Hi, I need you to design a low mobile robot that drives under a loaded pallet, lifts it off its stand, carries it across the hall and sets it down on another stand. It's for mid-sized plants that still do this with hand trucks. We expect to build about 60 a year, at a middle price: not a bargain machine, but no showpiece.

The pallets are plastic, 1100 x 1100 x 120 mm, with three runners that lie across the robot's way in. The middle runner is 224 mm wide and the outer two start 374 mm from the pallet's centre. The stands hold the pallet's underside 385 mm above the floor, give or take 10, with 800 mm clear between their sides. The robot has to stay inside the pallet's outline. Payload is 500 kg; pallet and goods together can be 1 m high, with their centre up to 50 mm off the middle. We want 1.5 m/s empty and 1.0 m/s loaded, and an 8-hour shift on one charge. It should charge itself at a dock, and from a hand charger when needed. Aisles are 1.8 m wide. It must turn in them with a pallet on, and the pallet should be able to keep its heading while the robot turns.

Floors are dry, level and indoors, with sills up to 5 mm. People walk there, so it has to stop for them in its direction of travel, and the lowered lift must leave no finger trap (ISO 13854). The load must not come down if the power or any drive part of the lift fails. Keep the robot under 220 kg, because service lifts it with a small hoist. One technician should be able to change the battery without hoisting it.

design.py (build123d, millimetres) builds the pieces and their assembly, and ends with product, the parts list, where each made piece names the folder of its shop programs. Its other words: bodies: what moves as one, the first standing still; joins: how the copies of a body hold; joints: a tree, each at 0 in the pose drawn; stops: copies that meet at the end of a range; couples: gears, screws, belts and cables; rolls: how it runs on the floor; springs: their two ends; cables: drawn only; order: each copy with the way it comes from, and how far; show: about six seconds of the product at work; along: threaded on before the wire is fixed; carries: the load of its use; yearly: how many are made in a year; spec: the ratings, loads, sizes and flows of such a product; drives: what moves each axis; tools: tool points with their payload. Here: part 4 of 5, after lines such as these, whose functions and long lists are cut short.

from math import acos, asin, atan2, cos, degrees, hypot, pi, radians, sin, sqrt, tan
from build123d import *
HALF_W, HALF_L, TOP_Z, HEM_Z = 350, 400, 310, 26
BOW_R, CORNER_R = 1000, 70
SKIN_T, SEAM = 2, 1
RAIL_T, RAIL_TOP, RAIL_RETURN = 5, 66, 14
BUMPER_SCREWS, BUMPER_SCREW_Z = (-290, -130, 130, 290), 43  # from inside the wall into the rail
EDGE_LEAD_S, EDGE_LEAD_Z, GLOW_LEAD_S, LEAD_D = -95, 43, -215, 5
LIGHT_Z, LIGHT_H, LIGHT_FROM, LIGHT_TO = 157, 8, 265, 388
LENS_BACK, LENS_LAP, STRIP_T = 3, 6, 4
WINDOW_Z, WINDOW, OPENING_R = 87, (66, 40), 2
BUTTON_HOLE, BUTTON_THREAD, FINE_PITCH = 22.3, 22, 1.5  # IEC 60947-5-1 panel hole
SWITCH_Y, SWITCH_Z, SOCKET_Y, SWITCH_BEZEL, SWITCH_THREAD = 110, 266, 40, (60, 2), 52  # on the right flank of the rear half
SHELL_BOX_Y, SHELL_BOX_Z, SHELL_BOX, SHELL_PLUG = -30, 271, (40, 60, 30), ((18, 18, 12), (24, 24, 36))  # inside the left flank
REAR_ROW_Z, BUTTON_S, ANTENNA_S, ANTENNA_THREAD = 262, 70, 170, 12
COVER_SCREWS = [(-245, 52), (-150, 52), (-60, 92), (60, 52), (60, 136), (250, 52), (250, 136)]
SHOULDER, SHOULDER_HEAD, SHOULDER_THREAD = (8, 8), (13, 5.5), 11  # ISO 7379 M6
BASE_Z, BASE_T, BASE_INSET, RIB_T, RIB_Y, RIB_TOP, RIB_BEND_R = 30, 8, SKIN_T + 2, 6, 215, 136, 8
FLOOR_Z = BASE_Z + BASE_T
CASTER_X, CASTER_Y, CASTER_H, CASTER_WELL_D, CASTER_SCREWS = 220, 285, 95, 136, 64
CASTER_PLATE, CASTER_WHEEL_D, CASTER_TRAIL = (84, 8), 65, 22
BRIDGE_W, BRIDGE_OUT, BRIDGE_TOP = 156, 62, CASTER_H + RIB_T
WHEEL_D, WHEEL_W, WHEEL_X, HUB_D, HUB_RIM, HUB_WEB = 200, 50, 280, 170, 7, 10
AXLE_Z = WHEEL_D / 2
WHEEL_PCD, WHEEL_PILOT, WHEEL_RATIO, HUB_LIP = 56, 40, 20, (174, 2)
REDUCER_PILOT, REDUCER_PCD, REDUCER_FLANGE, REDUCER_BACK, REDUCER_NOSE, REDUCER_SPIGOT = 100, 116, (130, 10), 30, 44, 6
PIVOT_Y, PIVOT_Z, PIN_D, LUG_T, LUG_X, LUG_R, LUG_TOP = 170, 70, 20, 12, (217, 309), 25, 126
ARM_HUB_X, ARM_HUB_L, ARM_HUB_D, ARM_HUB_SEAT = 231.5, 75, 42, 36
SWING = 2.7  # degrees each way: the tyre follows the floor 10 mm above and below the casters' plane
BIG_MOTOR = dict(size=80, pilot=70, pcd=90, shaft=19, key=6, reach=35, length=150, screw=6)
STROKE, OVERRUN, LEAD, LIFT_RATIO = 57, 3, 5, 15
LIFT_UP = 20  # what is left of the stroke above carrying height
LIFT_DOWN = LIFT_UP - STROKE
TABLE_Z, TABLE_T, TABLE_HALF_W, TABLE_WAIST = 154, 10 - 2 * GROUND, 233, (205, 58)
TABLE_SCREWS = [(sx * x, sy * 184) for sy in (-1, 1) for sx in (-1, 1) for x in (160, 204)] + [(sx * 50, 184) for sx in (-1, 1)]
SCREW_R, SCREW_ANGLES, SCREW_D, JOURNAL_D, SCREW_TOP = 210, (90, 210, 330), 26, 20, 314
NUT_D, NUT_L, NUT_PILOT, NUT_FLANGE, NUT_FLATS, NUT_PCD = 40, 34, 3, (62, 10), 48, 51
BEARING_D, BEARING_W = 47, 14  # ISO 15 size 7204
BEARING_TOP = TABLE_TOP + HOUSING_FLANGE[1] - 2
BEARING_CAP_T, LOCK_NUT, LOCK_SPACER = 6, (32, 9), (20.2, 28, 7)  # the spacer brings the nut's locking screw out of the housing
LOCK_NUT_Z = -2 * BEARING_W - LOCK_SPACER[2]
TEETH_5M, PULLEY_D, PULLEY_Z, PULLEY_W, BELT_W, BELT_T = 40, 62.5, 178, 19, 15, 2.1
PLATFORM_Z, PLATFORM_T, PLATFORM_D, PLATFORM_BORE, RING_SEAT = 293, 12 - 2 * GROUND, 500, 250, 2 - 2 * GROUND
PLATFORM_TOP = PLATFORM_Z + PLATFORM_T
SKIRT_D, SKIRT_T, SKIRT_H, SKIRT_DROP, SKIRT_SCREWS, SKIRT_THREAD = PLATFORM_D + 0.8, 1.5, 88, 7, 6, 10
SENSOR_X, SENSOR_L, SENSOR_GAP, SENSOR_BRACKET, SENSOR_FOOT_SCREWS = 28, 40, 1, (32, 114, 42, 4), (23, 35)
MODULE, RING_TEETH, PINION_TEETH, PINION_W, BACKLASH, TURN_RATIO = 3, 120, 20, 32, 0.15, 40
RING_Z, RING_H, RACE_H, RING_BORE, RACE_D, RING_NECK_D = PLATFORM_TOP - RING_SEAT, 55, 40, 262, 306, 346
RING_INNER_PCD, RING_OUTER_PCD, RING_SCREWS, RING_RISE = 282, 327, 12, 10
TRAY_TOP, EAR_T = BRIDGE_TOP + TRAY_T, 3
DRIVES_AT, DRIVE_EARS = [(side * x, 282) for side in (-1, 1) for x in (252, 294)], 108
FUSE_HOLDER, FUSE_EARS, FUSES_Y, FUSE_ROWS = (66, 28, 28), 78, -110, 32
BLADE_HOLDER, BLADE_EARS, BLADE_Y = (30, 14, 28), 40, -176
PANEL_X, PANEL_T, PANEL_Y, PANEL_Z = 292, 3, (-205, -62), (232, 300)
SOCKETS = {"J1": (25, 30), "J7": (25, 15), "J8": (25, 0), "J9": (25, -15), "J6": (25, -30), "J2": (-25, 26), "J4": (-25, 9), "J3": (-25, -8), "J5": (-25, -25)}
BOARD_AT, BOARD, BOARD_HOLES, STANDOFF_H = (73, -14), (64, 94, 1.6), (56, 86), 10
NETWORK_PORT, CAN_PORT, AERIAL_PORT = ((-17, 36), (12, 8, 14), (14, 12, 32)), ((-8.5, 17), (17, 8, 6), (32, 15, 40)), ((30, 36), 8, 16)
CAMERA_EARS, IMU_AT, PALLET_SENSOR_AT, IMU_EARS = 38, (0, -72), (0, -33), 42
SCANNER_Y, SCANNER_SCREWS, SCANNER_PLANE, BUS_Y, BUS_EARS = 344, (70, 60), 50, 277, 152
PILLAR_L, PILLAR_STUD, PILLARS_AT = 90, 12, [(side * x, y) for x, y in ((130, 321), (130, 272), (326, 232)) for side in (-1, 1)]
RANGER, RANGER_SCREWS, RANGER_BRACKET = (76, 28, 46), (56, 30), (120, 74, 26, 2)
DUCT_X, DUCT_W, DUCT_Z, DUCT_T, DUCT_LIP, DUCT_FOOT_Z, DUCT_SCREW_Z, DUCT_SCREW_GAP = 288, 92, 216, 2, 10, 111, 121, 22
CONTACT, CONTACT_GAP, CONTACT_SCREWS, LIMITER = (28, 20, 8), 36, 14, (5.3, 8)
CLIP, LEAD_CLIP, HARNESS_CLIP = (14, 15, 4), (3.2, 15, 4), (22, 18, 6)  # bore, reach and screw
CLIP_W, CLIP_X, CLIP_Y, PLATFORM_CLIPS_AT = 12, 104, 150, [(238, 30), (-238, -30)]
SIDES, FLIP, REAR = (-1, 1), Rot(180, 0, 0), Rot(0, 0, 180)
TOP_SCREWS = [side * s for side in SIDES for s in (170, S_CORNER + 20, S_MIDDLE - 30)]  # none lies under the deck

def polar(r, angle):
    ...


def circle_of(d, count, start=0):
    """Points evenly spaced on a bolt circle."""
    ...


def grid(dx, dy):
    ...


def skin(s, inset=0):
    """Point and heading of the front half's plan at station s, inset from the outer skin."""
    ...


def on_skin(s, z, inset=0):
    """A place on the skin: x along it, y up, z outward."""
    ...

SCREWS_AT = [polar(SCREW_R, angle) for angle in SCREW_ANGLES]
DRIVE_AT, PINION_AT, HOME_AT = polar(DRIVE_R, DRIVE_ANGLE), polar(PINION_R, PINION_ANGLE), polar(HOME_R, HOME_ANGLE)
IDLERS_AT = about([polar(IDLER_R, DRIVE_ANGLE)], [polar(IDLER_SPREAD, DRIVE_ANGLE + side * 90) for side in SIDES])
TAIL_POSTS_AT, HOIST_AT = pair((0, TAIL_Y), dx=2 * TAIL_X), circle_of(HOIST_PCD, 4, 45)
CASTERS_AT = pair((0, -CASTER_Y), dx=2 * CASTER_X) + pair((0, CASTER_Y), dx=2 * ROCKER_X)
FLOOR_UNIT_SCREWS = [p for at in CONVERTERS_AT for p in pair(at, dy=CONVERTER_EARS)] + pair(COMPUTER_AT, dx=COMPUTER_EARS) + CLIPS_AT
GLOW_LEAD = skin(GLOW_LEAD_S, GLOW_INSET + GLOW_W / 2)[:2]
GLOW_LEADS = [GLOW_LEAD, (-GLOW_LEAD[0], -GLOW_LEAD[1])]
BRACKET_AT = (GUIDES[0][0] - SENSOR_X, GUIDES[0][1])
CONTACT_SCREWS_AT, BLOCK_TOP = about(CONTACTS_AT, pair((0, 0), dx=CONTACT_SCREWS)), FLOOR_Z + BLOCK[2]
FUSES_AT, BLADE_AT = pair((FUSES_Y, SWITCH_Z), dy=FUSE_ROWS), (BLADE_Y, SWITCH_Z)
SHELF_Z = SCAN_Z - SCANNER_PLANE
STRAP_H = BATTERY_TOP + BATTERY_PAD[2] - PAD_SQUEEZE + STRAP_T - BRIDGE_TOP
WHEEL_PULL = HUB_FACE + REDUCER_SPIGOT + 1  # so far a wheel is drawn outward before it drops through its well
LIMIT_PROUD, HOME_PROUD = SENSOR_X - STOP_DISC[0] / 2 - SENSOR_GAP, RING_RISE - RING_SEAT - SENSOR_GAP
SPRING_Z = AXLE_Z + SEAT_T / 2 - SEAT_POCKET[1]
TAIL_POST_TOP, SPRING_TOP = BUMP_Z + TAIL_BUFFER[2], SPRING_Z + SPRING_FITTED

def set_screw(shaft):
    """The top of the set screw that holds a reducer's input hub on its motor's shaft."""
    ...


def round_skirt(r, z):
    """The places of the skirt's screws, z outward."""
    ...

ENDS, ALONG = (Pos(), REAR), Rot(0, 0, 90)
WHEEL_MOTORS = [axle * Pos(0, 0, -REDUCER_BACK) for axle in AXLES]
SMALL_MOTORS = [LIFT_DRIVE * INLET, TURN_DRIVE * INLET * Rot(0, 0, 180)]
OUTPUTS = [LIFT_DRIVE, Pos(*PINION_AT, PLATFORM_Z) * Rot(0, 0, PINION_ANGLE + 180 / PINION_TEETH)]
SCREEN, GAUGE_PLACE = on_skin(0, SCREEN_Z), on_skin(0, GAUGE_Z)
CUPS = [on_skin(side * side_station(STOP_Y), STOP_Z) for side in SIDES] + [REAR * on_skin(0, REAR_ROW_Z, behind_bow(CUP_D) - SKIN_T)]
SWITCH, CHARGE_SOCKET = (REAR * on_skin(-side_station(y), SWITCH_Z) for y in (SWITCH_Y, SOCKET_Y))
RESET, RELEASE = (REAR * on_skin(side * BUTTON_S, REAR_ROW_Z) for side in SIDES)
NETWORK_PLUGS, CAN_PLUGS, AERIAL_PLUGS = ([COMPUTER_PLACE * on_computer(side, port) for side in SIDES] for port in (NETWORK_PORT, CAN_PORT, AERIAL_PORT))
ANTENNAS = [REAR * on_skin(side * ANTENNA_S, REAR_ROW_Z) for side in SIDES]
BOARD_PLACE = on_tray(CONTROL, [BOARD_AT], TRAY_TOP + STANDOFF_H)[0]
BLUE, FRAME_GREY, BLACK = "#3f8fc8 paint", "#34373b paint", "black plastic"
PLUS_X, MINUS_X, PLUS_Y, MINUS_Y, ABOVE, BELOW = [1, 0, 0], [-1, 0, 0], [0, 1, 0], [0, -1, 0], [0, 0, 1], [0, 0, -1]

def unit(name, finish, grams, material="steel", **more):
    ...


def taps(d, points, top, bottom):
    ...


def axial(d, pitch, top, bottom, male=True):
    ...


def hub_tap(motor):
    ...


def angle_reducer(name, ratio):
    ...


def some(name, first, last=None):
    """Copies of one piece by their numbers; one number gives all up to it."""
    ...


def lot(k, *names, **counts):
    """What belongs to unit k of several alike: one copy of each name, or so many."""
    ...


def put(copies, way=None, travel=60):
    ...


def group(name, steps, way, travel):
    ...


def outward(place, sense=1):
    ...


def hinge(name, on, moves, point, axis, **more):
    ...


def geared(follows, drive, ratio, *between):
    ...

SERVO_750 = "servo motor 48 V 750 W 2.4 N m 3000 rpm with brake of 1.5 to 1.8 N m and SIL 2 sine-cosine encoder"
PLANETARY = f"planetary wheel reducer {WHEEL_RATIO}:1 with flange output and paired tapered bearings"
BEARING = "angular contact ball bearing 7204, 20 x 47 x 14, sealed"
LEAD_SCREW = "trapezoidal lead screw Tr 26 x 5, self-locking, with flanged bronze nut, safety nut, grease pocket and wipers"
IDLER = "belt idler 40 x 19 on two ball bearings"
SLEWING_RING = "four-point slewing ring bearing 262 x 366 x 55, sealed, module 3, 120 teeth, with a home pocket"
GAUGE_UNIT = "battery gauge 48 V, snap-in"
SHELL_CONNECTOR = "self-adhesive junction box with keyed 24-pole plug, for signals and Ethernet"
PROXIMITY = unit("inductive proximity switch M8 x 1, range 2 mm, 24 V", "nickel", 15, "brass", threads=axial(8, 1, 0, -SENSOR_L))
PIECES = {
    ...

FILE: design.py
    "Wheel reducer": unit(PLANETARY, "blackened steel", 2100, threads=taps(6, circle_of(BIG_MOTOR["pcd"], 4, 45), -REDUCER_BACK, 15 - REDUCER_BACK)),
    "Wheel reducer input": unit(PLANETARY, "steel", 160, threads=hub_tap(BIG_MOTOR)),
    "Wheel reducer output": unit(PLANETARY, "steel", 1400, threads=taps(8, circle_of(WHEEL_PCD, 6), REDUCER_NOSE, REDUCER_NOSE - 18)),
    "Wheel motor": unit(SERVO_750, "black paint", 2400, "aluminium"),
    "Wheel rotor": unit(SERVO_750, "steel", 900),
    "Tyre": unit("polyurethane tyre 200 x 50 on a band, bore 170", "#b5461e plastic", 1100, "polyurethane"),  # tread and 3 mm steel band
    "Bearing outer ring": unit(BEARING, "steel", 70, "bearing steel"),
    "Bearing inner ring": unit(BEARING, "steel", 40, "bearing steel"),
    "Lead screw": unit(LEAD_SCREW, "steel", 590, threads=axial(JOURNAL_D, 1, LOCK_NUT_Z + 3, LOCK_NUT_Z - LOCK_NUT[1] - 3)),
    "Safety nut": unit(LEAD_SCREW, "bronze", 125, "phosphor bronze"),
    "Lead nut": unit(LEAD_SCREW, "bronze", 335, "phosphor bronze", threads=taps(6, circle_of(NUT_PCD, 4, 45), 0, -NUT_FLANGE[1])),
    "Lock nut spacer": unit("ground spacer ring 20 x 28 x 7", "steel", 16),
    "Lock nut": unit("self-locking shaft nut KMK4 M20 x 1", "blackened steel", 30, threads=axial(JOURNAL_D, 1, 0, -LOCK_NUT[1], False)),
    "Screw key": unit("parallel key DIN 6885 6 x 6 x 20", "steel", 5),
    "Output key": unit("parallel key DIN 6885 8 x 7 x 28", "steel", 11),
    "Screw pulley": unit("timing pulley HTD 5M, 40 teeth, bore 20", "steel", 410),
    "Drive pulley": unit("timing pulley HTD 5M, 40 teeth, bore 25", "steel", 440),
    "Belt": unit("toothed belt HTD 1420-5M-15, 5 mm pitch, polyurethane with steel cords", "black rubber", 85, "rubber"),
    "Idler sleeve": unit(IDLER, "steel", 55),
    "Idler roller": unit(IDLER, "steel", 85),
    **angle_reducer("Lift", LIFT_RATIO),
    **angle_reducer("Turntable", TURN_RATIO),
    "Inner race": unit(SLEWING_RING, "steel", 6000, "hardened steel"),
    "Geared race": unit(SLEWING_RING, "steel", 8500, "hardened steel", threads=taps(8, circle_of(RING_OUTER_PCD, RING_SCREWS), RING_H, RING_H - 18)),
    "Limit switch": PROXIMITY,
    "Home switch": PROXIMITY,
    "Code camera": unit("code-reading camera with ring light, USB, 2 W", BLACK, 90, "aluminium"),
    "Inertial unit": unit("inertial measurement unit, USB", "#c8601e paint", 30, "aluminium"),
    "Pallet sensor": unit("time-of-flight safety proximity sensor 24 V 1 W, two OSSD outputs", "#e8c21a plastic", 50, "PC"),
    "Converter 24 V": unit("DC-DC converter 48 V to 24 V, 150 W", "aluminium", 320, "aluminium"),
    "Converter 12 V": unit("DC-DC converter 48 V to 12 V, 100 W", "aluminium", 300, "aluminium"),
    "Computer": unit("fanless navigation computer 12 V 25 W with CAN, Ethernet and Wi-Fi", "#50555c paint", 1200, "aluminium"),
    "Network plug": unit("RJ45 plug with boot", "#2f9e4f plastic", 5, "PC"),
    "CAN plug": unit("9-pole D-sub plug with hood", "#8a8f96 plastic", 20, "ABS"),
    "Servo drive": unit("servo drive 48 V, 20 A, 60 A peak, CANopen, safe stop 1, safe torque off, encoder output, brake output and release input", "#2b2f36 paint", 300, "aluminium"),
    "Contactor": unit("contactor 48 V 100 A, coil 24 V", BLACK, 190, "PBT-GF30"),
    "Precharge resistor": unit("aluminium-housed resistor 47 Ohm 25 W", "#c9a23a paint", 16, "aluminium"),
    "Fuse holder": unit("MIDI fuse holder 58 V with two M5 studs, lid and 80 A fuse", BLACK, 50, "PBT-GF30"),
    "Charge fuse holder": unit("MIDI fuse holder 58 V with two M5 studs, lid and 30 A fuse", BLACK, 50, "PBT-GF30"),
    "Converter fuse holder": unit("blade fuse holder 58 V with lid and 10 A fuse", BLACK, 12, "PBT-GF30"),
    "Junction block": unit("two-pole junction block 60 V 30 A with M5 studs and barrier", BLACK, 45, "PBT-GF30"),
    "Safety controller": unit("two-channel safety controller 24 V 5 W with four-axis speed, ramp and position monitor and CAN", "#e8c21a plastic", 340, "PC"),
    "Bus block": unit("two-pole distribution block 58 V 100 A with four branch fuses, 2 x 40 A and 2 x 15 A", "#8a8f96 plastic", 190, "PA6"),
    "Obstacle sensor": unit("time-of-flight safety sensor 24 V 4 W, 120 degrees, 2 m, two OSSD outputs", BLACK, 140, "PC", threads=taps(4, grid(*RANGER_SCREWS), 0, 8)),
    "Laser scanner": unit("safety laser scanner 24 V 4 W, 275 degrees", "#e8c21a paint", 670, "aluminium", threads=taps(5, grid(*SCANNER_SCREWS), 0, 10)),
    "Battery": unit("NMC lithium-ion battery 48 V 40 Ah with BMS, CAN, protection, 100 A fuse, thermistor and a separate charging inlet fused at 30 A", "#23303f paint", 15000),
    "Battery pad": unit("self-adhesive EPDM foam pad 40 x 40 x 5", "black rubber", 1, "foam"),
    "Battery buffer": unit("self-adhesive rubber buffer 20 x 20 x 12", "black rubber", 5, "rubber EPDM"),
    "Block sleeve": unit("spacer sleeve 8 x 5.3 x 8", "brass", 2, "brass"),
    "Shell junction box": unit(SHELL_CONNECTOR, "#8a8f96 plastic", 60, "PA6"),
    "Shell plug": unit(SHELL_CONNECTOR, BLACK, 25, "PA6"),
    "Shell foot screw": unit("shoulder screw ISO 7379 8 x 8, M6, with nylon locking patch", "blackened steel", 10, threads=axial(6, 1, 0, -SHOULDER_THREAD)),
    "Cable clip": unit("P-clip 14 mm", BLACK, 2, "PA6"),
    "Lead clip": unit("P-clip 3 mm", BLACK, 1, "PA6"),
    "Harness clip": unit("P-clip 22 mm", BLACK, 3, "PA6"),
    "Wiring duct": unit("self-adhesive wiring duct 30 x 15 with lid, cut to 240", "#8a8f96 plastic", 40, "PVC"),
    "Pillar": unit("hexagon standoff M6 x 90, male-female", "zinc steel", 60, threads=axial(6, 1, 0, -PILLAR_STUD) + axial(6, 1, PILLAR_L, PILLAR_L - 15, False)),
    "Cable tie": unit("cable tie 4.8 x 300", BLACK, 1, "PA6"),
    "Rib grommet": unit("push-in oval grommet 70 x 30", "black rubber", 6, "rubber EPDM"),
    "Lead grommet": unit("push-in grommet 5 x 3", "black rubber", 0.2, "rubber EPDM"),
    "Standoff": unit("hexagon standoff M3 x 10, male-female", "brass", 2, "brass", threads=axial(3, 0.5, 0, -5) + axial(3, 0.5, STANDOFF_H, STANDOFF_H - 7, False)),
    "Safety edge": unit("self-adhesive safety edge 21 x 16, 8.2 kOhm", "black rubber", 220, "rubber EPDM"),
    "Underglow strip": unit("blue LED strip 24 V 5 W on self-adhesive foam tape", "#1e3cff plastic", 50, "PVC"),
    "Corner light": unit("self-adhesive LED strip 24 V 1.2 W", "white plastic", 6, "PVC"),
    "Touch screen": unit("touch screen 4.3 inch, 24 V 5 W, Ethernet", "#eef4fa plastic", 250, "PC"),
    "Battery gauge": unit(GAUGE_UNIT, BLACK, 22, "ABS"),
    "Gauge display": unit(GAUGE_UNIT, "#d8dee6 plastic", 3, "glass"),
    "Emergency stop button": unit("emergency stop button 22 mm, 30 mm head, twist release, 2 NC", "#c8281e plastic", 50, "PA6", threads=axial(BUTTON_THREAD, FINE_PITCH, 0, -14)),
    "Reset button": unit("lit push button 22 mm, 24 V", "#1e50c8 plastic", 25, "PA6", threads=axial(BUTTON_THREAD, FINE_PITCH, 0, -14)),
    "Brake release switch": unit("selector switch 22 mm, 24 V, 1 NO and 1 NC", BLACK, 30, "PA6", threads=axial(BUTTON_THREAD, FINE_PITCH, 0, -14)),
    "Charge socket": unit("touch-proof charging socket 60 V 30 A with cap, two poles and two pilot contacts that a plug opens", BLACK, 30, "PA6", threads=axial(BUTTON_THREAD, FINE_PITCH, 0, -14)),
    "Main switch": unit("flush battery isolator switch 48 V 100 A", BLACK, 180, "PA6", threads=axial(SWITCH_THREAD, FINE_PITCH, 0, -16)),
    "Antenna": unit("Wi-Fi puck antenna, M12 stud", BLACK, 35, "ASA", threads=axial(ANTENNA_THREAD, 1, 0, -14)),
    "Main switch nut": unit("panel nut M52 x 1.5", BLACK, 8, "PA6", threads=axial(SWITCH_THREAD, FINE_PITCH, 0, -7, False)),
    "Button nut": unit("panel nut M22 x 1.5", BLACK, 2, "PA6", threads=axial(BUTTON_THREAD, FINE_PITCH, 0, -6, False)),
    "Antenna nut": unit("panel nut M12 x 1", "nickel", 6, "brass", threads=axial(ANTENNA_THREAD, 1, 0, -5, False)),
    "Output washer": unit("washer DIN 440 M10", "zinc steel", 19),
    "Idler washer": unit("washer DIN 440 M6", "zinc steel", 5),
    "Buffer": unit("polyurethane buffer ring 24.5 x 34 x 3", "#d9a520 rubber", 2, "rubber"),
    "Pallet": unit("plastic pallet 1100 x 1100 x 120", "#17181a plastic", 8000, "HDPE", prop=True),
    "Drum": unit("fibre drum 350 x 470", "#b07642 paint", 3000, "card", prop=True),
}
STANDARD = {
    "ISO4762 M3x6": ["Board screw"], "ISO4762 M3x8": ["Camera screw"], "ISO4762 M4x8": ["Floor unit screw", "Tray unit screw", "Shelf unit screw", "Clip screw", "Fuse panel screw"],
    "ISO4762 M5x8": ["Strap screw", "Obstacle bracket screw"], "ISO4762 M5x12": ["Sensor bracket screw", "Scanner screw"], "ISO4762 M5x16": ["Motor screw", "Block screw"],
    "ISO4762 M6x16": ["Guide screw"], "ISO4762 M6x20": ["Wheel reducer screw", "Wheel motor screw", "Lead nut screw"], "ISO4762 M6x45": ["Idler screw"],
    "ISO4762 M8x20": ["Wheel screw"], "ISO4762 M8x50": ["Race screw"], "ISO4762 M10x20": ["Stop screw"],
    "ISO7380 M4x6": ["Bumper screw"], "ISO7380 M4x8": ["Skirt screw", "Top cover screw", "Hatch screw", "Obstacle sensor screw", "Fuse door screw"],
    "ISO7380 M5x8": ["Cable bridge screw"], "ISO7380 M5x10": ["Side cover screw"],
    "ISO7380 M6x16": ["Table screw", "Pillar screw"], "ISO7380 M6x20": ["Reducer screw"], "ISO7380 M8x20": ["Caster screw"], "ISO7380 M10x25": ["Post screw", "Output screw"],
    "ISO10642 M5x20": ["Bearing cap screw"], "ISO10642 M8x45": ["Deck screw"], "TAPPING 2.9x9.5": ["Screen screw"], "ISO7089 M5": ["Block washer"],
    "ISO4026 M4x4": ["Hub set screw"], "ISO4035 M8x1": ["Switch nut"], "CLINCH M4": ["Clinch nut"], "ISO7089 M10": ["Tail washer"], "ISO7040 M10": ["Tail nut"],
}
# Machine screws come with a nylon patch that locks the thread
PIECES |= {name: {"bought": size + " with nylon locking patch" * (name.endswith("screw") and size.startswith("ISO"))} for size, names in STANDARD.items() for name in names}

BODIES = {
    "frame": ["Base plate-1"],
    "platform": ["Lift platform-1", "Skirt-1", "Inner race-1", "Turntable reducer-1", "Turntable motor-1", "Home switch-1", *some("Switch nut", 5, 6), *some("Skirt screw", SKIRT_SCREWS),
                 *some("Race screw", RING_SCREWS), *lot(1, Lead_nut=3, Safety_nut=3, Lead_nut_screw=12, Guide_post=3, Post_screw=3, Buffer=6, Stop_disc=3, Stop_screw=3), *lot(2, Motor_screw=4, Reducer_screw=4),
                 "Cable clip-3", "Lead clip-1", *some("Clip screw", 2)],
    "deck": ["Deck-1", "Deck riser-1", "Geared race-1", "Deck pad-1", "Deck window-1", *some("Deck screw", RING_SCREWS), "Pallet-1", *some("Drum", 2)],
    "lift pulley": ["Lift reducer output-1", "Drive pulley-1", *lot(1, "Output key", "Output washer", "Output screw")],
    "lift rotor": ["Lift rotor-1", "Lift reducer input-1", "Hub set screw-3"],
    "pinion": ["Turntable reducer output-1", "Pinion-1", *lot(2, "Output key", "Output washer", "Output screw")],
    "turntable rotor": ["Turntable rotor-1", "Turntable reducer input-1", "Hub set screw-4"],
}
JOINTS = [
    {"name": "lift", "type": "slide", "on": "frame", "moves": "platform", "at": [0, 0, PLATFORM_Z], "axis": ABOVE, "range": [LIFT_DOWN, LIFT_UP]},
    hinge("turntable", "platform", "deck", (0, 0, RING_Z + RING_H / 2), ABOVE),
    hinge("lift pulley", "frame", "lift pulley", (*DRIVE_AT, TABLE_Z), ABOVE),
    hinge("lift rotor", "frame", "lift rotor", SMALL_MOTORS[0].position, PLUS_X),
    hinge("pinion", "platform", "pinion", (*PINION_AT, PLATFORM_Z), ABOVE),
    hinge("turntable rotor", "platform", "turntable rotor", SMALL_MOTORS[1].position, PLUS_Y),
]
COUPLES = [
    *[geared(f"screw {k}", "lift", -360 / LEAD, *lot(k, "Lead screw", "Lead nut")) for k in (1, 2, 3)],
    {"follows": "lift pulley", "drive": "screw 1", "between": ["Drive pulley-1", "Screw pulley-1"], "belt": "Belt-1"},
    *[{"follows": f"idler {k}", "drive": "lift pulley", "between": [f"Idler roller-{k}", "Drive pulley-1"], "belt": "Belt-1", "crossed": True} for k in (1, 2)],
    geared("lift rotor", "lift pulley", LIFT_RATIO, "Lift reducer input-1", "Lift reducer output-1"),
    {"follows": "pinion", "drive": "turntable", "ratio": -RING_TEETH / PINION_TEETH, "between": ["Pinion-1", "Geared race-1"]},
    geared("turntable rotor", "pinion", TURN_RATIO, "Turntable reducer input-1", "Turntable reducer output-1"),
]
# The ratings are what motors and gearing give, with the lead screws at 35% efficiency. The lift's current limit is set to 8 kN, which is what table, ribs and belt are sized for
DRIVES = [
    {"joint": "lift", "by": ["Lift motor-1", "Lift rotor-1"], "rated": 6900, "peak": 13800, "speed": 15, "brake": True},
    {"joint": "turntable", "by": ["Turntable motor-1", "Turntable rotor-1"], "rated": 240, "peak": 480, "speed": 72, "brake": True},
]
# The steel frame and the arms are MAG welded, the side rails from inside only; the shell is TIG welded
JOINS = [
    *[[piece, "Base plate-1", "weld"] for piece in ["Battery tray-1", "Cross rib-1", "Rear rib-1", *some("Side rail", 2), *some("Caster bridge", 2), *some("Pivot lug", 4), *some("Table web", 4)]],
    *[[rib, rail, "weld"] for rib in ("Cross rib-1", "Rear rib-1") for rail in some("Side rail", 2)],
    *[[piece, "Cross rib-1", "weld"] for piece in some("Caster bridge", 2) + some("Table web", 4)], *[[lug, "Rear rib-1", "weld"] for lug in some("Pivot lug", 4)],
    *[[piece, wall, "weld"] for k, wall in enumerate(("Front wall-1", "Rear wall-1"), 1) for piece in lot(k, "Shell rim", Shell_foot=2)],
    *[[cup, wall, "weld"] for cup, wall in zip(some("Stop cup", 3), ("Front wall-1", "Front wall-1", "Rear wall-1"))],
    *[[nut, sheet, "press"] for nut, sheet in zip(some("Clinch nut", 10), ["Fuse panel-1"] * 6 + ["Cable bridge-2"] * 2 + ["Front wall-1"] * 2)],
    *[[plug, "Computer-1", "press"] for plug in some("Network plug", 2) + some("CAN plug", 2)],
    ["Shell junction box-1", "Front wall-1", "glue"], *[[buffer, "Obstacle bracket-1", "glue"] for buffer in some("Battery buffer", 2)],
    *[[hood, "Rear wall-1", "glue"] for hood in some("Scanner hood", 2)],
    *[[f"Tail buffer-{k + end}", f"Tail post-{k}", "press"] for k in (1, 2) for end in (0, 2)],
    *[[f"Guide bush-{k + end}", f"Guide housing-{k}", "press"] for k in (1, 2, 3) for end in (0, 3)],
    *[[f"Buffer-{k + end}", f"Guide post-{k}", "press"] for k in (1, 2, 3) for end in (0, 3)],
    *[[f"Safety nut-{k}", f"Lead nut-{k}", "press"] for k in (1, 2, 3)],
    ["Deck pad-1", "Deck-1", "glue"], ["Deck window-1", "Deck-1", "glue"],
    *[[f"Corner lens-{k}", "Front wall-1" if k < 3 else "Rear wall-1", "glue"] for k in (1, 2, 3, 4)],
    *[[*lot(k, "Corner light", "Corner lens"), "glue"] for k in (1, 2, 3, 4)],
    *[[*lot(k, "Safety edge", "Bumper rail"), "glue"] for k in (1, 2)],
    *[[strip, "Base plate-1", "glue"] for strip in some("Underglow strip", 2)],
    ["Battery gauge-1", "Front wall-1", "snap"], ["Gauge display-1", "Battery gauge-1", "glue"],  # the gauge is bought with its window in place
    *[[pad, "Battery strap-1", "glue"] for pad in [*some("Battery pad", 2), "Wiring duct-1"]],
    *[[f"Cable tie-{k}", f"Cable bridge-{2 - k % 2}", "tie"] for k in (1, 2, 3, 4)], *[[grommet, "Rear rib-1", "press"] for grommet in some("Rib grommet", 2)],
    *[[grommet, sheet, "press"] for grommet, sheet in zip(some("Lead grommet", 4), ["Base plate-1", "Base plate-1", *some("Bumper rail", 2)])],
    ["Pallet-1", "Deck pad-1", "rests"], *[[drum, "Pallet-1", "rests"] for drum in some("Drum", 2)],
]
STOPS = [{"joint": "lift", "at": LIFT_DOWN, "between": ["Buffer-1", "Guide bush-1"]}, {"joint": "lift", "at": LIFT_UP, "between": ["Buffer-4", "Guide bush-4"]}]
WHEELS, SPRINGS, MODULE_STEPS, WHEEL_STEPS = [], [], [], []

for k, (side, hand) in enumerate(zip(SIDES, ("left", "right")), 1):
    arm_name, wheel_name, rotor_name, out, inward = f"{hand} arm", f"{hand} wheel", f"{hand} rotor", [side, 0, 0], [-side, 0, 0]
    BODIES[arm_name] = lot(k, "Suspension arm", "Arm hub", "Caster pad", "Tail seat", "Wheel reducer", "Wheel motor", Arm_bush=2, Wheel_reducer_screw=6, Wheel_motor_screw=4)
    BODIES[arm_name] += lot(k + 2, "Caster plate", Caster_screw=4)
    BODIES[wheel_name] = lot(k, "Wheel hub", "Tyre", "Wheel reducer output", Wheel_screw=6)
    BODIES[rotor_name] = lot(k, "Wheel rotor", "Wheel reducer input", "Hub set screw")
    JOINTS += [
        hinge(arm_name, "frame", arm_name, (side * (ARM_HUB_X + ARM_HUB_L / 2), PIVOT_Y, PIVOT_Z), MINUS_X, range=[-SWING, SWING], holds_by="load"),
        hinge(wheel_name, arm_name, wheel_name, (side * WHEEL_X, 0, AXLE_Z), MINUS_X),
        hinge(rotor_name, arm_name, rotor_name, WHEEL_MOTORS[k - 1].position, MINUS_X),
    ]
    COUPLES.append(geared(rotor_name, wheel_name, WHEEL_RATIO, *lot(k, "Wheel reducer input", "Wheel reducer output")))
    DRIVES.append({"joint": wheel_name, "by": lot(k, "Wheel motor", "Wheel rotor"), "rated": 43, "peak": 120, "speed": 860, "brake": True})
    STOPS += [{"joint": arm_name, "at": sense * SWING, "between": [f"Tail seat-{k}", f"Tail buffer-{k + 1 + sense}"]} for sense in (1, -1)]
    SPRINGS.append({"copy": f"Tail spring-{k}", "from": ["frame", [*TAIL_POSTS_AT[k - 1], SPRING_TOP]], "to": [arm_name, [*TAIL_POSTS_AT[k - 1], SPRING_Z]]})
    WHEELS.append([wheel_name, f"Tyre-{k}"])
    JOINS += [*[[*lot(k, piece, "Suspension arm"), "weld"] for piece in ("Arm hub", "Caster pad", "Tail seat")], [*lot(k, "Tyre", "Wheel hub"), "glue"],
              *[[bush, f"Arm hub-{k}", "press"] for bush in lot(k, Arm_bush=2)]]
    MODULE_STEPS += group(f"{hand} drive module", [
        put(f"Suspension arm-{k}"), put(f"Arm hub-{k}", out), put(f"Tail seat-{k}", out), put(f"Caster pad-{k}", BELOW),
        put(f"Arm bush-{2 * k - 1}", inward), put(f"Arm bush-{2 * k}", out),
        put(lot(k, "Wheel reducer", "Wheel reducer input", "Wheel reducer output"), inward, 90), put(lot(k, Wheel_reducer_screw=6), inward),
        put(lot(k, "Wheel motor", "Wheel rotor"), inward), put(lot(k, Wheel_motor_screw=4), inward, 170), put(f"Hub set screw-{k}", outward(WHEEL_MOTORS[k - 1] * set_screw(0))),
    ], ABOVE, 200) + [put(f"Arm pin-{k}", out, 150), *[{"put": [copy], "path": [[-side * 20, 0, 0], [0, -40, 0], [0, 0, 120]]} for copy in lot(k, "Pin shim", "Circlip")]]
    WHEEL_STEPS += [
        {"group": wheel_name, "steps": [put(f"Wheel hub-{k}"), put(f"Tyre-{k}", inward)]},
        {"put": [f"@{wheel_name}"], "path": [[side * WHEEL_PULL, 0, 0], [0, 0, -WHEEL_D]]}, put(lot(k, Wheel_screw=6), out, 100),
    ]

for k, (x, y) in enumerate(CASTERS_AT, 1):
    carrier = ("frame", "frame", "left arm", "right arm")[k - 1]
    BODIES |= {f"caster {k}": [f"Caster fork-{k}"], f"caster wheels {k}": [f"Caster wheels-{k}"]}
    JOINTS += [hinge(f"caster swivel {k}", carrier, f"caster {k}", (x, y, CASTER_H - 14), ABOVE),
               hinge(f"caster axle {k}", f"caster {k}", f"caster wheels {k}", (x, y - CASTER_TRAIL, CASTER_WHEEL_D / 2), MINUS_X)]
    WHEELS.append([f"caster axle {k}", f"Caster wheels-{k}"])

SCREW_STEPS = []
for k, (point, angle) in enumerate(zip(SCREWS_AT, SCREW_ANGLES), 1):
    BODIES[f"screw {k}"] = lot(k, "Lead screw", "Screw key", "Screw pulley", "Lock nut spacer", "Lock nut", Bearing_inner_ring=2)
    JOINTS.append(hinge(f"screw {k}", "frame", f"screw {k}", (*point, BEARING_TOP - BEARING_W), ABOVE))
    SCREW_STEPS += [put(lot(n, "Bearing outer ring", "Bearing inner ring"), ABOVE) for n in (2 * k - 1, 2 * k)]
    SCREW_STEPS += [put(f"Bearing cap-{k}", ABOVE), put(lot(k, Bearing_cap_screw=4), ABOVE)]
    SCREW_STEPS += group(f"spindle {k}", [put(lot(k, "Lead screw", "Lead nut", "Safety nut")), put(f"Screw key-{k}", (*polar(1, angle), 0), 20), put(f"Screw pulley-{k}", BELOW, 80)], ABOVE, 80)

for k, point in enumerate(IDLERS_AT, 1):
    BODIES[f"idler {k}"] = [f"Idler roller-{k}"]
    JOINTS.append(hinge(f"idler {k}", "frame", f"idler {k}", (*point, PULLEY_Z + PULLEY_W / 2), ABOVE))


def gearmotor(k, name, motor_way):
    return group(f"{name.lower()} gearmotor", [
        put([f"{name} reducer-1", f"{name} reducer input-1", f"{name} reducer output-1"]), put(f"Output key-{k}", Plane(OUTPUTS[k - 1]).x_dir, 20),
        put([f"{name} motor-1", f"{name} rotor-1"], motor_way), put(lot(k, Motor_screw=4), motor_way, 160), put(f"Hub set screw-{k + 2}", outward(SMALL_MOTORS[k - 1] * set_screw(0))),
    ], BELOW, 90) + [put(lot(k, Reducer_screw=4), ABOVE)]


def lights(k, end):
    way = lambda n: outward(end * on_skin(SIDES[n % 2 == 0] * (LIGHT_TO - 0.6 * CORNER_R), 0), -1)
    return [put(f"{piece}-{n}", way(n), 30) for n in (2 * k - 1, 2 * k) for piece in ("Corner lens", "Corner light")]


def block_screws(first, last):
    return [put(some(piece, first, last), ABOVE, 30) for piece in ("Block sleeve", "Block washer", "Block screw")]


def bumper(k, end):
    inward = lambda s: outward(end * on_skin(s, 0), -1)
    return [
        put(f"Bumper rail-{k}", outward(end * on_skin(0, 0)), 150), *[put(copy, inward(s), 30) for copy, s in zip(lot(k, Bumper_screw=4), BUMPER_SCREWS)],
        put(f"Lead grommet-{k + 2}", inward(EDGE_LEAD_S), 20), put(f"Safety edge-{k}", outward(end * on_skin(0, 0)), 90),
    ]


def stop_cup(k):
    return put(f"Stop cup-{k}", outward(CUPS[k - 1], -1), 30)


def through_wall(copy, nut, place):
    return [put(copy, outward(place)), put(nut, outward(place, -1), 60)]


ORDER = [
    put("Base plate-1"), put(some("Pivot lug", 4), ABOVE, 100), put(some("Table web", 4), ABOVE, 130), put("Cross rib-1", MINUS_Y, 60), put("Rear rib-1", PLUS_Y, 60),
    put("Battery tray-1", ABOVE), put(some("Caster bridge", 2), ABOVE, 130), put(some("Side rail", 2), ABOVE, 130),
    put(["Control tray-1", "Power tray-1"], ABOVE), put(some("Tail post", 2), ABOVE, 130), put(some("Tail buffer", 2), ABOVE, 100),
    *MODULE_STEPS,
    put(some("Tail buffer", 3, 4), ABOVE), put(some("Tail spring", 2), ABOVE), put(some("Spring cup", 2), ABOVE),
    put(some("Tail screw", 2), BELOW, 170), put(some("Tail washer", 2), ABOVE), put(some("Tail nut", 2), ABOVE),
    *[put(lot(k, "Caster plate", "Caster fork", "Caster wheels"), BELOW, 80) for k in (1, 2, 3, 4)], put(some("Caster screw", 16), ABOVE),
    put(some("Rib grommet", 2), MINUS_Y, 20), put(some("Lead grommet", 2), ABOVE, 20),
    put(["Converter 24 V-1", "Converter 12 V-1", "Computer-1", *some("Cable clip", 2)], ABOVE, 140), put(some("Floor unit screw", len(FLOOR_UNIT_SCREWS)), ABOVE),
    *[put(lot(k, "Network plug", "CAN plug"), way, 20) for k, way in ((1, MINUS_X), (2, PLUS_X))], put(some("Shell foot screw", 4), ABOVE, 30),
    put("Sensor bracket-1", ABOVE, 130), put(some("Sensor bracket screw", 2), ABOVE),
    put(some("Limit switch", 2), MINUS_X, 30), put(["Switch nut-1", "Switch nut-3"], PLUS_X, 20), put(["Switch nut-2", "Switch nut-4"], MINUS_X, 40),

    *group("lift", [
        put("Lift table-1"), put(some("Screw housing", 3), ABOVE), *SCREW_STEPS, put(some("Lock nut spacer", 3), BELOW), put(some("Lock nut", 3), BELOW),
        *group("guide 1", [put("Guide housing-1"), put("Guide bush-1", ABOVE), put("Guide bush-4", BELOW)], ABOVE, 40),
        *group("guide 2", [put("Guide housing-2"), put("Guide bush-2", ABOVE), put("Guide bush-5", BELOW)], ABOVE, 40),
        *group("guide 3", [put("Guide housing-3"), put("Guide bush-3", ABOVE), put("Guide bush-6", BELOW)], ABOVE, 40),
        put(some("Guide screw", 9), ABOVE, 100),
        *gearmotor(1, "Lift", PLUS_X), put("Drive pulley-1", ABOVE), put("Output washer-1", ABOVE), put("Output screw-1", ABOVE),
        put(some("Idler stud", 2), ABOVE), *[put(lot(k, "Idler sleeve", "Idler roller"), ABOVE) for k in (1, 2)],
        put(some("Idler washer", 2), ABOVE), put(some("Idler screw", 2), ABOVE),
        {"put": ["Belt-1"], "in_place": "wound"},
        put(["Code camera-1", "Inertial unit-1", "Pallet sensor-1"], ABOVE), put(some("Camera screw", 6), ABOVE, 80), put("Code camera-2", BELOW), put(some("Camera screw", 7, 8), BELOW, 80),
        put(some("Guide post", 3), ABOVE, 130), put(some("Buffer", 3), ABOVE), put(some("Buffer", 4, 6), BELOW), put(some("Stop disc", 3), BELOW), put(some("Stop screw", 3), BELOW),
    ], ABOVE, 200),
    put(some("Table screw", len(TABLE_SCREWS)), ABOVE),
    put("Cable bridge-1", ABOVE, 130), *group("right bridge", [put("Cable bridge-2"), put(some("Clinch nut", 7, 8), BELOW, 20)], ABOVE, 130),
    put(some("Cable bridge screw", 4), PLUS_Y, 30), put(some("Cable bridge screw", 5, 8), MINUS_Y, 30),
    *group("fuses", [
        put("Fuse panel-1"), put(some("Clinch nut", 6), MINUS_X, 20), put(["Fuse holder-1", "Charge fuse holder-1", "Converter fuse holder-1"], PLUS_X), put(some("Fuse panel screw", 6), PLUS_X),
    ], ABOVE, 100), put(some("Fuse panel screw", 7, 8), ABOVE, 100),
    put([*some("Contactor", 3), "Junction block-1", "Precharge resistor-1", "Safety controller-1", *some("Standoff", 4)], ABOVE, 120), put(some("Tray unit screw", 12), ABOVE, 90),
    put("IO board-1", ABOVE), put(some("Board screw", 4), ABOVE),
    *group("charge port", [put("Charge block-1"), {"put": some("Charge contact", 2), "path": [[0, 0, -CONTACT[2] - 1], [0, 60, 0]]}, *block_screws(1, 4)], PLUS_Y, 60), *block_screws(5, 6),
    put(some("Pillar", 6), ABOVE, 110),
    *group("shelf", [
        put("Rear shelf-1"), put(["Laser scanner-1", "Bus block-1", *some("Servo drive", 4)], ABOVE), put(some("Scanner screw", 4), BELOW), put(some("Shelf unit screw", 10), ABOVE, 90),
    ], PLUS_Y, 200),
    put(some("Pillar", 7, 8), ABOVE, 110), put(some("Harness clip", 2), ABOVE), put(some("Pillar screw", 6), ABOVE, 110),
    *group("platform", [
        put("Lift platform-1"), *gearmotor(2, "Turntable", PLUS_Y),
        put("Home switch-1", BELOW), put("Switch nut-5", ABOVE), put("Switch nut-6", BELOW), put(["Cable clip-3", "Lead clip-1"], BELOW), put(some("Clip screw", 2), BELOW),
    ], ABOVE, 120),
    put(some("Post screw", 3), ABOVE), put(some("Lead nut screw", 12), ABOVE),
    {"put": some("Cable tie", 4), "in_place": "tied"}, put(["Inner race-1", "Geared race-1"], ABOVE), put(some("Race screw", RING_SCREWS), ABOVE, 80),
    put("Pinion-1", ABOVE), put("Output washer-2", ABOVE), put("Output screw-2", ABOVE), put("Skirt-1", ABOVE, 90),
    *[put(copy, outward(place), 20) for copy, place in zip(some("Skirt screw", SKIRT_SCREWS), round_skirt(0, 0))],
    *WHEEL_STEPS, put(["Hatch cover-1", *some("Underglow strip", 2)], BELOW, 20), put(some("Hatch screw", 4), BELOW, 20),
    *group("strap", [put("Battery strap-1"), put(some("Battery pad", 2), BELOW, 150)], ABOVE, 160), put(some("Strap screw", 4), ABOVE), put("Wiring duct-1", ABOVE),
    put("Battery-1", MINUS_Y, 200),
    *group("obstacle sensor", [
        put("Obstacle bracket-1"), put("Obstacle sensor-1", MINUS_Y), put(some("Obstacle sensor screw", 4), PLUS_Y), put(some("Battery buffer", 2), PLUS_Y),
    ], MINUS_Y, 60), put(some("Obstacle bracket screw", 2), ABOVE, 30),
    *group("front shell", [
        put("Front wall-1"), stop_cup(1), stop_cup(2), put("Shell rim-1", ABOVE), put(some("Shell foot", 2), PLUS_Y), put(some("Clinch nut", 9, 10), MINUS_X, 20),
        *bumper(1, ENDS[0]), *lights(1, ENDS[0]),
        put("Screen bezel-1", MINUS_Y), put("Touch screen-1", PLUS_Y), put(some("Screen screw", 4), PLUS_Y), put(["Battery gauge-1", "Gauge display-1"], MINUS_Y),
        *[step for k in (1, 2) for step in through_wall(*lot(k, "Emergency stop button", "Button nut"), CUPS[k - 1])],
        put(["Shell junction box-1", "Shell plug-1"], PLUS_X), put("Fuse door-1", PLUS_X), put(some("Fuse door screw", 2), PLUS_X),
    ], MINUS_Y, 420),
    *group("rear shell", [
        put("Rear wall-1"), stop_cup(3), put("Shell rim-2", ABOVE), put(some("Shell foot", 3, 4), MINUS_Y), *bumper(2, REAR), *lights(2, REAR), put(some("Scanner hood", 2), MINUS_Y, 70),
        *through_wall("Emergency stop button-3", "Button nut-3", CUPS[2]), *through_wall("Reset button-1", "Button nut-4", RESET), *through_wall("Brake release switch-1", "Button nut-5", RELEASE),
        *through_wall("Main switch-1", "Main switch nut-1", SWITCH), *through_wall("Charge socket-1", "Button nut-6", CHARGE_SOCKET),
        *[step for k in (1, 2) for step in through_wall(*lot(k, "Antenna", "Antenna nut"), ANTENNAS[k - 1])],
    ], PLUS_Y, 420),
    put("Side cover-1", MINUS_X), put(lot(1, Side_cover_screw=len(COVER_SCREWS)), MINUS_X), put("Side cover-2", PLUS_X), put(lot(2, Side_cover_screw=len(COVER_SCREWS)), PLUS_X),
    put("Top cover-1", MINUS_Y, 420), put("Top cover-2", PLUS_Y, 420), put(some("Top cover screw", 2 * len(TOP_SCREWS)), ABOVE),
    put("Deck riser-1", ABOVE), put("Deck-1", ABOVE), put(some("Deck screw", RING_SCREWS), ABOVE), put(["Deck pad-1", "Deck window-1"], ABOVE),
    put("Pallet-1", ABOVE), put(some("Drum", 2), ABOVE),
]


def cable(d, finish, *corners):
    """A cable laid through corners, each bent round four diameters. A corner that moves names its body first."""
    bodies = [c[0] if isinstance(c[0], str) else "frame" for c in corners]
    points = [Vector(c[-3:]) for c in corners]
    legs = [b - a for a, b in zip(points, points[1:])]
    ways = [leg.normalized() for leg in legs]
    cuts = [0, *(4 * d * tan(radians(a.get_angle(b)) / 2) for a, b in zip(ways, ways[1:])), 0]
    fits = [min(1, leg.length / max(a + b, 1e-9)) for leg, a, b in zip(legs, cuts, cuts[1:])]
    through = [[bodies[0], points[0], ways[0]]]
    for k in range(1, len(legs)):
        cut = cuts[k] * min(fits[k - 1], fits[k])
        through += [[bodies[k], points[k] - ways[k - 1] * cut, ways[k - 1]], [bodies[k], points[k] + ways[k] * cut, ways[k]]]
    through.append([bodies[-1], points[-1], ways[-1]])
    through = [p for p, before in zip(through, [None, *through]) if before is None or (p[1] - before[1]).length > 0.5]
    return {"d": d, "finish": finish, "through": [[body, list(p), list(way)] for body, p, way in through]}


def socket_lead(name, z):
    """The last two corners of a cable that drops from height z into a socket of the board."""
    x, y, top = BOARD_PLACE.position + (*SOCKETS[name], BOARD[2])
    return (x, y, z), (x, y, top)


def drop(x, y, top, z):
    """The last two corners of a cable that drops from height z on a terminal."""
    return (x, y, z), (x, y, top)


def rise(x, y, top, z):
    return (x, y, top), (x, y, z)


def lane(x, y, d):
    """A corner of a cable that lies on a cable bridge."""
    return x, y, DUCT_Z + d / 2 + 0.5


def trough(x, d, start=RIB_Y - 5):
    """A cable's two corners on a cable bridge, from start to the other end."""
    return lane(x, start, d), lane(x, -start, d)


def harness(side, dy, dz):
    """A cable's two corners through a harness clip, outward, so far from the clip's middle."""
    (x, y), (bore, reach, _) = PILLARS_AT[1], HARNESS_CLIP
    return [(side * (x + way * 24), y + reach + dy, SHELF_Z + PILLAR_L + (bore + EAR_T) / 2 + dz) for way in SIDES]


def riding(*corners):
    return [("platform", *corner) for corner in corners]


def looped(moving, fixed):
    """Two runs of one cable, with a free loop between them that takes the lift's stroke."""
    return {**moving, "through": moving["through"] + fixed["through"]}


def behind(place, *depths, x=0, y=0):
    """Corners on the axis of a unit that sits in a wall."""
    return [tuple((place * Pos(x, y, -depth)).position) for depth in depths]


def light_lead(end, s):
    """The first two corners of a corner light's lead."""
    return behind(end * on_skin(s, LIGHT_Z, SKIN_T + LENS_BACK + STRIP_T), 0, 18)


def port_lead(place, length, straight):
    """The first two corners of a cable that leaves one of the computer's plugs."""
    return behind(place, -length, -length - straight)


def under_rim(start, inset, z=297):
    """The corners of a lead of the front half, from a station along the wall to the junction box."""
    return [(*skin(s, inset)[:2], z) for s in (300, 150, 0, -150, -300, -350, -400) if s <= start] + [(inset - HALF_W, BOX_FACE, z)]


ORANGE, RED, GREY, GREEN, YELLOW, VIOLET, DARK = (f"{c} rubber" for c in ("#e06a10", "#c0281e", "#80858c", "#2f9e4f", "#d9c21a", "#7a3fa0", "black"))
STUD_TOP, JUNCTION_TOP, SAFETY_TOP, DRIVE_TOP, BUS_TOP = TRAY_TOP + 57, TRAY_TOP + 28, TRAY_TOP + 74, SHELF_Z + 64, SHELF_Z + 26
EDGE_LEAD = [skin(EDGE_LEAD_S, inset)[:2] for inset in (-RAIL_T, 15)]
CLIP_Z, HOME_TAIL, CONTACT_LUG_Z = FLOOR_Z + (CLIP[0] + EAR_T) / 2, PLATFORM_TOP + HOME_PROUD - SENSOR_L, BLOCK_TOP + 3.5
INNER_DRIVE, OUTER_DRIVE = DRIVES_AT[2][0], DRIVES_AT[3][0]
DRIVE_SIDE, ACROSS_Z, LIMIT_TAIL = INNER_DRIVE - 16, BRIDGE_TOP + STRAP_H + 4, (BRACKET_AT[0] + LIMIT_PROUD - SENSOR_L, BRACKET_AT[1])
LUG_AT, (MAIN_Z, CHARGE_Z) = PANEL_X + 14.5, (z for _, z in FUSES_AT)
FUSE_FRONT, FUSE_BACK, BLADE_FRONT, BLADE_BACK = (y + side * size[0] / 2 for y, size in ((FUSES_Y, FUSE_HOLDER), (BLADE_Y, BLADE_HOLDER)) for side in SIDES)
BOX_FACE = SHELL_BOX_Y - SHELL_BOX[0] / 2
PLUG_BACK = BOX_FACE - SHELL_PLUG[1][2]

# 48 V, 60 A, 100 A for seconds: battery > main switch > 80 A fuse > contactors 1 and 2 in series > bus block, on thin-wall cores of 16 mm2; a black one goes back to the battery.
#   Contactor 1 closes first and charges the drives through the resistor across contactor 2.
#   Drives 1 and 3 feed the left and right wheel motor (20 A, 50 A peak), each by two cores of 6 mm2 behind a 40 A fuse of the bus block;
#   2 feeds the lift and 4 the turntable motor (10 A, 20 A peak), each by two cores of 2.5 mm2 behind a 15 A fuse.
#   An orange cable runs to each motor for phases and brake, a green one for its encoder.
# 48 V, 20 A charge, on 4 mm2: plus contact > contactor 3 (switched by the IO board) > 30 A fuse > main switch > battery > bus block's minus > minus contact.
#   The charge socket's two poles go to the battery's own charging inlet and nowhere else: a hand charger wakes a battery that has cut off,
#   and with the main switch off it makes nothing live. The battery's management feeds the gauge, and reports the charge to the computer by CAN.
# 24 V, 6 A: 80 A fuse > 10 A fuse > junction block > converter > safety controller and IO board, and back by the block's minus stud;
#   from the controller's terminals on to scanner, obstacle sensor, pallet sensor, screen and brakes.
#   The safety controller reads on two channels the three stop buttons, both safety edges, the reset button, the socket's pilot contacts, the scanner,
#   the obstacle sensor, the pallet sensor, and the encoders of all four motors, which are looped through the drives. It allows
#   - 1.5 m/s scanner first, only with no pallet seen, the lift low and the deck square to the body;
#   - 1.0 m/s with a pallet seen or the lift above its low place, and then with the scanner's field as wide as the pallet;
#   - 0.3 m/s screen first, in turns on the spot, with the empty deck turned, and with the narrow field that enters a pallet stand;
#   - a pallet to turn at 20 degrees a second over the floor, which is 0.27 m/s at its corners;
#   - no drive at all while a plug is in the charge socket.
#   A stop is of category 1: the drives slow down on a watched ramp, 1.0 m/s2 with a pallet and 1.5 without; then the controller drops
#   safe torque off and contactors 1 and 2, and the brakes fall in. They fall in at once only if the ramp or the supply fails.
#   The brake release switch breaks safe torque off and lifts both wheel brakes, so that the robot can be pushed.
#   Violet cables carry CAN; those between neighbouring drives also safe stop, safe torque off and 24 V.
#   The IO board switches corner lights, underglow, buzzer and contactor 3, and reads the limit and home switches, which only set and check the encoders' zero.
# 12 V, 8 A: the same fuse > converter > computer; cameras and inertial unit by USB, scanner and screen by Ethernet; drives, safety controller, battery and IO board by CAN.
# Thin cables have as many cores as their units need, and the rear edge's goes on through the reset button's. The front half's all part at the shell plug,
# which is reached when the half is drawn 100 mm forward; the rear half's at their units. Lugs, boots, tie mounts and the small units' plugs are left out
CABLES = [
    # battery to the drives
    cable(7, RED, (108, -326, 238), (264, -326, 238), lane(309, -284, 7), lane(309, 184, 7), (LUG_AT, 184, CHARGE_Z), (LUG_AT, SWITCH_Y + 4, CHARGE_Z)),
    cable(7, RED, (LUG_AT, SWITCH_Y - 4, MAIN_Z), (LUG_AT, FUSE_BACK, MAIN_Z)),
    cable(7, RED, (LUG_AT, FUSE_FRONT, MAIN_Z), (LUG_AT, -208, MAIN_Z), *drop(283, -243, STUD_TOP, 222)),
    cable(7, RED, *rise(301, -243, STUD_TOP, 190), *drop(283, -293, STUD_TOP, 190)),
    cable(7, RED, *rise(301, -293, STUD_TOP, 200), (319, -250, 208), *trough(319, 7, -216), (319, 329, 236), *harness(1, -5, 4)[::-1], *drop(11.5, BUS_Y, BUS_TOP, 244)),
    cable(7, DARK, *rise(100, -338, 245, 270), (250, -338, 262), (318, -310, 222), lane(327, -270, 7), lane(327, 210, 7), (327, 339, 236), *harness(1, 4, 4.5)[::-1], *drop(-11.5, BUS_Y, BUS_TOP, 256)),
    *[cable(3, RED, *rise(x, -335, TRAY_TOP + 15, z), (stud, -320, z), (stud, -297.5, z)) for x, stud, z in ((210, 283, 162), (230, 301, 158))],
    *[cable(10, RED, (side * 70, BUS_Y, SHELF_Z + 14), (side * DRIVE_SIDE, BUS_Y, SHELF_Z + 14)) for side in SIDES],
    *[cable(8, RED, *rise(side * 34.5, BUS_Y, BUS_TOP, 231), *harness(side, -4, -4.5), *drop(side * OUTER_DRIVE, 315, DRIVE_TOP, 226)) for side in SIDES],
    # charging from the dock and by hand, and the socket's pilot
    cable(5, RED, (29, 381, CONTACT_LUG_Z), (88, 372, CONTACT_LUG_Z), (88, 366, 152), (88, 328, 152), (80, 328, 212), (84, 343, 232), *harness(1, 4.5, -4.5), (310, 336, 228), (310, 262, 224),
          *trough(299, 5), (296, -270, 212), *drop(211, -285, STUD_TOP, 206)),
    cable(5, RED, *rise(229, -285, STUD_TOP, 186), (226, -248, 204), (226, -226, CHARGE_Z), (LUG_AT, -226, CHARGE_Z), (LUG_AT, FUSE_FRONT, CHARGE_Z)),
    cable(5, RED, *[(LUG_AT, FUSE_BACK + out, z) for out, z in ((0, CHARGE_Z + 9), (26, CHARGE_Z + 9), (26, MAIN_Z + 9), (0, MAIN_Z + 9))]),
    cable(5, DARK, (-29, 381, CONTACT_LUG_Z), (-88, 372, CONTACT_LUG_Z), (-88, 366, 148), (-62, 318, 144), (-62, 291, 144)),
    cable(7, DARK, *behind(CHARGE_SOCKET, 24, 92, x=-3), lane(258, SOCKET_Y - 3, 7), lane(258, -250, 7), (200, -310, 276), *drop(68, -329, 245, 280)),
    cable(3, YELLOW, *behind(CHARGE_SOCKET, 24, 85.5, x=6), lane(264.5, SOCKET_Y + 6, 3), lane(264.5, -250, 3), (240, -284, 222), (150, -284, ACROSS_Z), *drop(-211, -284, SAFETY_TOP, ACROSS_Z)),
    # motors: those that move have a free length before their clip, or a loop after it
    *[cable(d, colour, (f"{hand} arm", side * x, 48, 87), (f"{hand} arm", side * x, 48, 52), (side * (CLIP_X + off), CLIP_Y - 20, CLIP_Z), (side * (CLIP_X + off), CLIP_Y + 20, CLIP_Z),
            (side * way, 195, 60), (side * way, 244, 60), (side * way, 244, z), (side * DRIVE_SIDE, 244, z))
      for side, hand in zip(SIDES, ("left", "right")) for d, colour, x, off, way, z in ((9, ORANGE, 90, 2.4, 110, 150), (5, GREEN, 76, -4.5, 100, 166))],
    cable(7, ORANGE, (-8, 148, 112), (-8, 232, 108), (-168, 228, 112), (-168, 228, 227), *drop(-OUTER_DRIVE, 249, DRIVE_TOP, 227)),
    cable(5, GREEN, (8, 148, 112), (8, 240, 99), (-150, 222, 99), (-150, 222, 236), *drop(-OUTER_DRIVE, 271, DRIVE_TOP, 236)),
    *[looped(cable(d, colour, *riding((222, 262, z), (222, 100, z), (223, 52, z + 31.5), (223, 8, z + 31.5), (224, -30, z + 23))),
             cable(d, colour, (x, -30, back), lane(x, 60, d), lane(x, 222, d), *drop(OUTER_DRIVE, port, DRIVE_TOP, 223)))
      for d, colour, z, x, back, port in ((7, ORANGE, PLATFORM_Z - 37.5, 290, 239, 249), (5, GREEN, PLATFORM_Z - 44.5, 280, 232, 271))],
    # converters
    cable(3, RED, (LUG_AT, FUSE_FRONT, SWITCH_Z - 4.5), (LUG_AT, BLADE_BACK, SWITCH_Z - 4.5)),
    cable(3, RED, (LUG_AT, BLADE_FRONT, SWITCH_Z), (LUG_AT, -214, SWITCH_Z), *drop(241, -232, JUNCTION_TOP, 236)),
    cable(4, DARK, *rise(100, -324, 245, 264), (180, -312, 256), (190, -304, 196), *drop(205, -232, JUNCTION_TOP, 180)),
    *[cable(4, colour, *rise(stud, -232, JUNCTION_TOP, z), (170, -208, z), (x + 18, -208, z), (x, -152, z), (x, -152, low), (73, -152, low))
      for colour, stud, z, x, low in ((RED, 235, 184, 42, 58), (DARK, 199, 192, 34, 48))],
    cable(5, RED, (73, -100, 52), (-73, -100, 52)),
    cable(5, GREY, *rise(-100, -154, FLOOR_Z + 28, 206), *drop(-211, -245, SAFETY_TOP, 206)),
    cable(4, GREY, *rise(-114, -154, FLOOR_Z + 28, 186), (-236, -224, 186), *socket_lead("J1", 186)),
    cable(4, GREY, *rise(100, -72, FLOOR_Z + 28, 169), (86, 102, 169), (86, 102, 68), (86, 255, 68)),
    # computer
    cable(4, DARK, (0, 14.5, 184), (0, 45, 184), (66, 90, 184), (66, 90, 68), (66, 255, 68)),
    cable(4, DARK, (14.5, 0, 136), (44, 0, 136), (44, 80, 60), (70, 180, 58), (70, 255, 58)),
    cable(4, DARK, (16, IMU_AT[1], 173), (48, IMU_AT[1], 173), (76, 102, 172), (76, 102, 68), (76, 255, 68)),
    cable(5, GREEN, *port_lead(NETWORK_PLUGS[1], NETWORK_PORT[2][2], 19), (150, 253, 96), (70, 253, 96), (66, 244, 126), (70, 244, 176), (80, 322, 172), (50, 326, 160)),
    *[cable(3, DARK, *port_lead(port, AERIAL_PORT[2], 34), (side * 150, 364, 112), (side * 160, 360, 152), (side * 160, 322, 156), (side * 160, 322, REAR_ROW_Z), *behind(place, 36, 14))
      for side, port, place in zip(SIDES, AERIAL_PLUGS, ANTENNAS[::-1])],
    *[cable(4, VIOLET, *port_lead(plug, CAN_PORT[2][2], 20), (side * 160, 251, 55), (side * 160, 251, 160), (side * DRIVE_SIDE, 262, 160)) for side, plug in zip(SIDES, CAN_PLUGS)],
    # between the drives: CAN, safe stop, and the encoders on their way to the safety controller
    *[cable(4, colour, *rise(side * INNER_DRIVE, y, DRIVE_TOP, 213), *drop(side * OUTER_DRIVE, y, DRIVE_TOP, 213)) for side in SIDES for colour, y in ((VIOLET, 289), (GREEN, 277.5))],
    *[cable(d, colour, (-DRIVE_SIDE, 256, z), (DRIVE_SIDE, 256, z)) for d, colour, z in ((4, YELLOW, 142), (5, GREEN, 149))],
    # over the left wheel
    cable(5, GREEN, *port_lead(NETWORK_PLUGS[0], NETWORK_PORT[2][2], 19), (-150, 253, 96), (-70, 253, 96), (-66, 244, 126), (-66, 244, 236), *harness(-1, -4.5, 4.5), (-312, 300, 252), (-312, 240, 244),
          lane(-312, 210, 5), lane(-312, -150, 5), (-327, -150, 249), (-327, PLUG_BACK, 249)),
    cable(4, VIOLET, *rise(-OUTER_DRIVE, 297, DRIVE_TOP, 218.5), (-322, 270, 218.5), *trough(-322, 4, RIB_Y + 3), (-300, -246, 204), (-296, -322, 204), *drop(-229, -320, SAFETY_TOP, 204)),
    cable(6, GREEN, *rise(-249, 249, DRIVE_TOP, 219.5), *trough(-249, 6), *drop(-229, -244, SAFETY_TOP, 219.5)),
    cable(4, YELLOW, *rise(-257, 271, DRIVE_TOP, 218.5), *trough(-257, 4), *drop(-229, -254, SAFETY_TOP, 218.5)),
    cable(5, YELLOW, (-50, 328, 160), (-80, 328, 160), (-80, 328, 212), (-84, 343, 232), *harness(-1, 4.5, -4.5), (-250, 338, 238), (-278, 296, 242), (-278, 240, 246), *trough(-278, 5), *drop(-229, -271, SAFETY_TOP, 219)),
    cable(3, YELLOW, *behind(RESET, 34, 54), (30, 338, 246), *harness(-1, 1.5, 6.5), (-286, 316, 258), (-286, 240, 246), *trough(-286, 3), *drop(-229, -293, SAFETY_TOP, 218)),
    cable(4, YELLOW, *behind(CUPS[2], 52, 76), (-60, 330, 238), *harness(-1, 1.2, 1.2), (-296, 336, 246), (-296, 240, 246), *trough(-294, 4), (-282, -270, 218), *drop(-229, -311, SAFETY_TOP, 214)),
    cable(3, YELLOW, *behind(RELEASE, 34, 52), *harness(-1, 7, 3), (-200, 350, 238), (-236, 340, 218), *drop(-INNER_DRIVE, 315, DRIVE_TOP, 212)),
    cable(3, GREY, *light_lead(REAR, LIGHT_TO - 6), (-330, 270, 218), *trough(-330, 3), *socket_lead("J4", 218)),
    # rear lights and safety edge
    cable(3, GREY, *light_lead(REAR, LIGHT_FROM + 6), *[(x, -y, 122) for x, y, _ in (skin(s, 8) for s in (-190, -60, 60, 190))], *light_lead(REAR, -LIGHT_FROM - 6)[::-1]),
    cable(3, GREY, *rise(*GLOW_LEADS[1], BASE_Z, 124), (250, 352, 142), (272, 338, 146), *light_lead(REAR, -LIGHT_FROM - 30)[::-1]),
    cable(3, YELLOW, *[(-x, -y, EDGE_LEAD_Z) for x, y in EDGE_LEAD], (112, 370, 152), (108, 330, 156), (104, 330, 206), (96, 352, 218), (74, 346, 236), *behind(RESET, 52, 34, x=-5, y=-5)),
    # the front half: stop buttons, gauge, screen, safety edge and lights to its junction box
    cable(4, YELLOW, *behind(CUPS[0], 52, 72), (-278, -210, 275), (-324, -160, 275), (-324, BOX_FACE, 275)),
    cable(4, YELLOW, *behind(CUPS[1], 52, 72), (278, -290, 297), *under_rim(300, 26)),
    cable(3, DARK, *behind(GAUGE_PLACE, 18, 34), (-50, -366, 284), *under_rim(-150, 26, 290)),
    cable(5, GREEN, (-56, -380, 214), (-80, -380, 214), (-80, -381, 297), *under_rim(-150, 16)),
    cable(3, GREY, (-56, -386, 194), (-110, -386, 194), (-110, -386, 297), *under_rim(-150, 7)),
    cable(3, YELLOW, *[(x, y, EDGE_LEAD_Z) for x, y in EDGE_LEAD], (*EDGE_LEAD[1], 160), (-120, -374, 200), (-120, -374, 289), *under_rim(-150, 20, 289)),
    cable(4, GREY, *light_lead(ENDS[0], -LIGHT_TO + 6), (-326, -294, 282), (-326, BOX_FACE, 282)),
    cable(3, GREY, *light_lead(ENDS[0], -LIGHT_FROM - 6), (-190, -368, 148), (190, -368, 148), *light_lead(ENDS[0], LIGHT_FROM + 6)[::-1]),
    # from the shell plug to safety controller, battery and IO board
    cable(6, YELLOW, (-327, PLUG_BACK, 261), (-327, -116, 261), (-270, -170, 240), (-211, -230, 232), *drop(-211, -267, SAFETY_TOP, 232)),
    cable(3, DARK, (-339, PLUG_BACK, 261), (-339, -140, 261), (-280, -200, 244), (-150, -329, 248), (0, -329, 242), (52, -329, 242)),
    cable(4, GREY, (-339, PLUG_BACK, 249), (-339, -170, 249), (-316, -215, 236), *socket_lead("J3", 236)),
    # underglow, obstacle and pallet sensor, contactor coils and the battery's CAN
    cable(3, GREY, *rise(*GLOW_LEAD, BASE_Z, 122), (-240, -350, 124), (-290, -326, 144), *socket_lead("J5", 144)),
    cable(4, YELLOW, *rise(-24, -382, WINDOW_Z + RANGER[2] / 2, 135), (-150, -366, 135), (-220, -352, 135), (-220, -328, 135)),
    cable(4, YELLOW, (-16, PALLET_SENSOR_AT[1], 190), (-50, PALLET_SENSOR_AT[1], 190), (-50, -56, 160), (-50, -56, 120), (-50, -158, 120), (-50, -158, 214), (-170, -214, 214), *drop(-211, -255, SAFETY_TOP, 214)),
    cable(4, YELLOW, *rise(-211, -293, SAFETY_TOP, ACROSS_Z), (160, -293, ACROSS_Z), (254, -300, 200), (256, -264, 140), (278, -254, 140)),
    cable(3, YELLOW, (304, -256, 140), (320, -268, 140), (304, -280, 140)),
    cable(3, GREY, *socket_lead("J6", ACROSS_Z)[::-1], (-236, -276, ACROSS_Z), (165, -276, ACROSS_Z), (168, -285, 140), (202, -285, 140)),
    cable(4, VIOLET, *rise(-211, -311, SAFETY_TOP, 235), (-140, -324, 235), (52, -324, 235)),
    cable(4, VIOLET, (52, -334, 235), (-250, -334, 235), (-304, -290, 235), *socket_lead("J2", 226)),
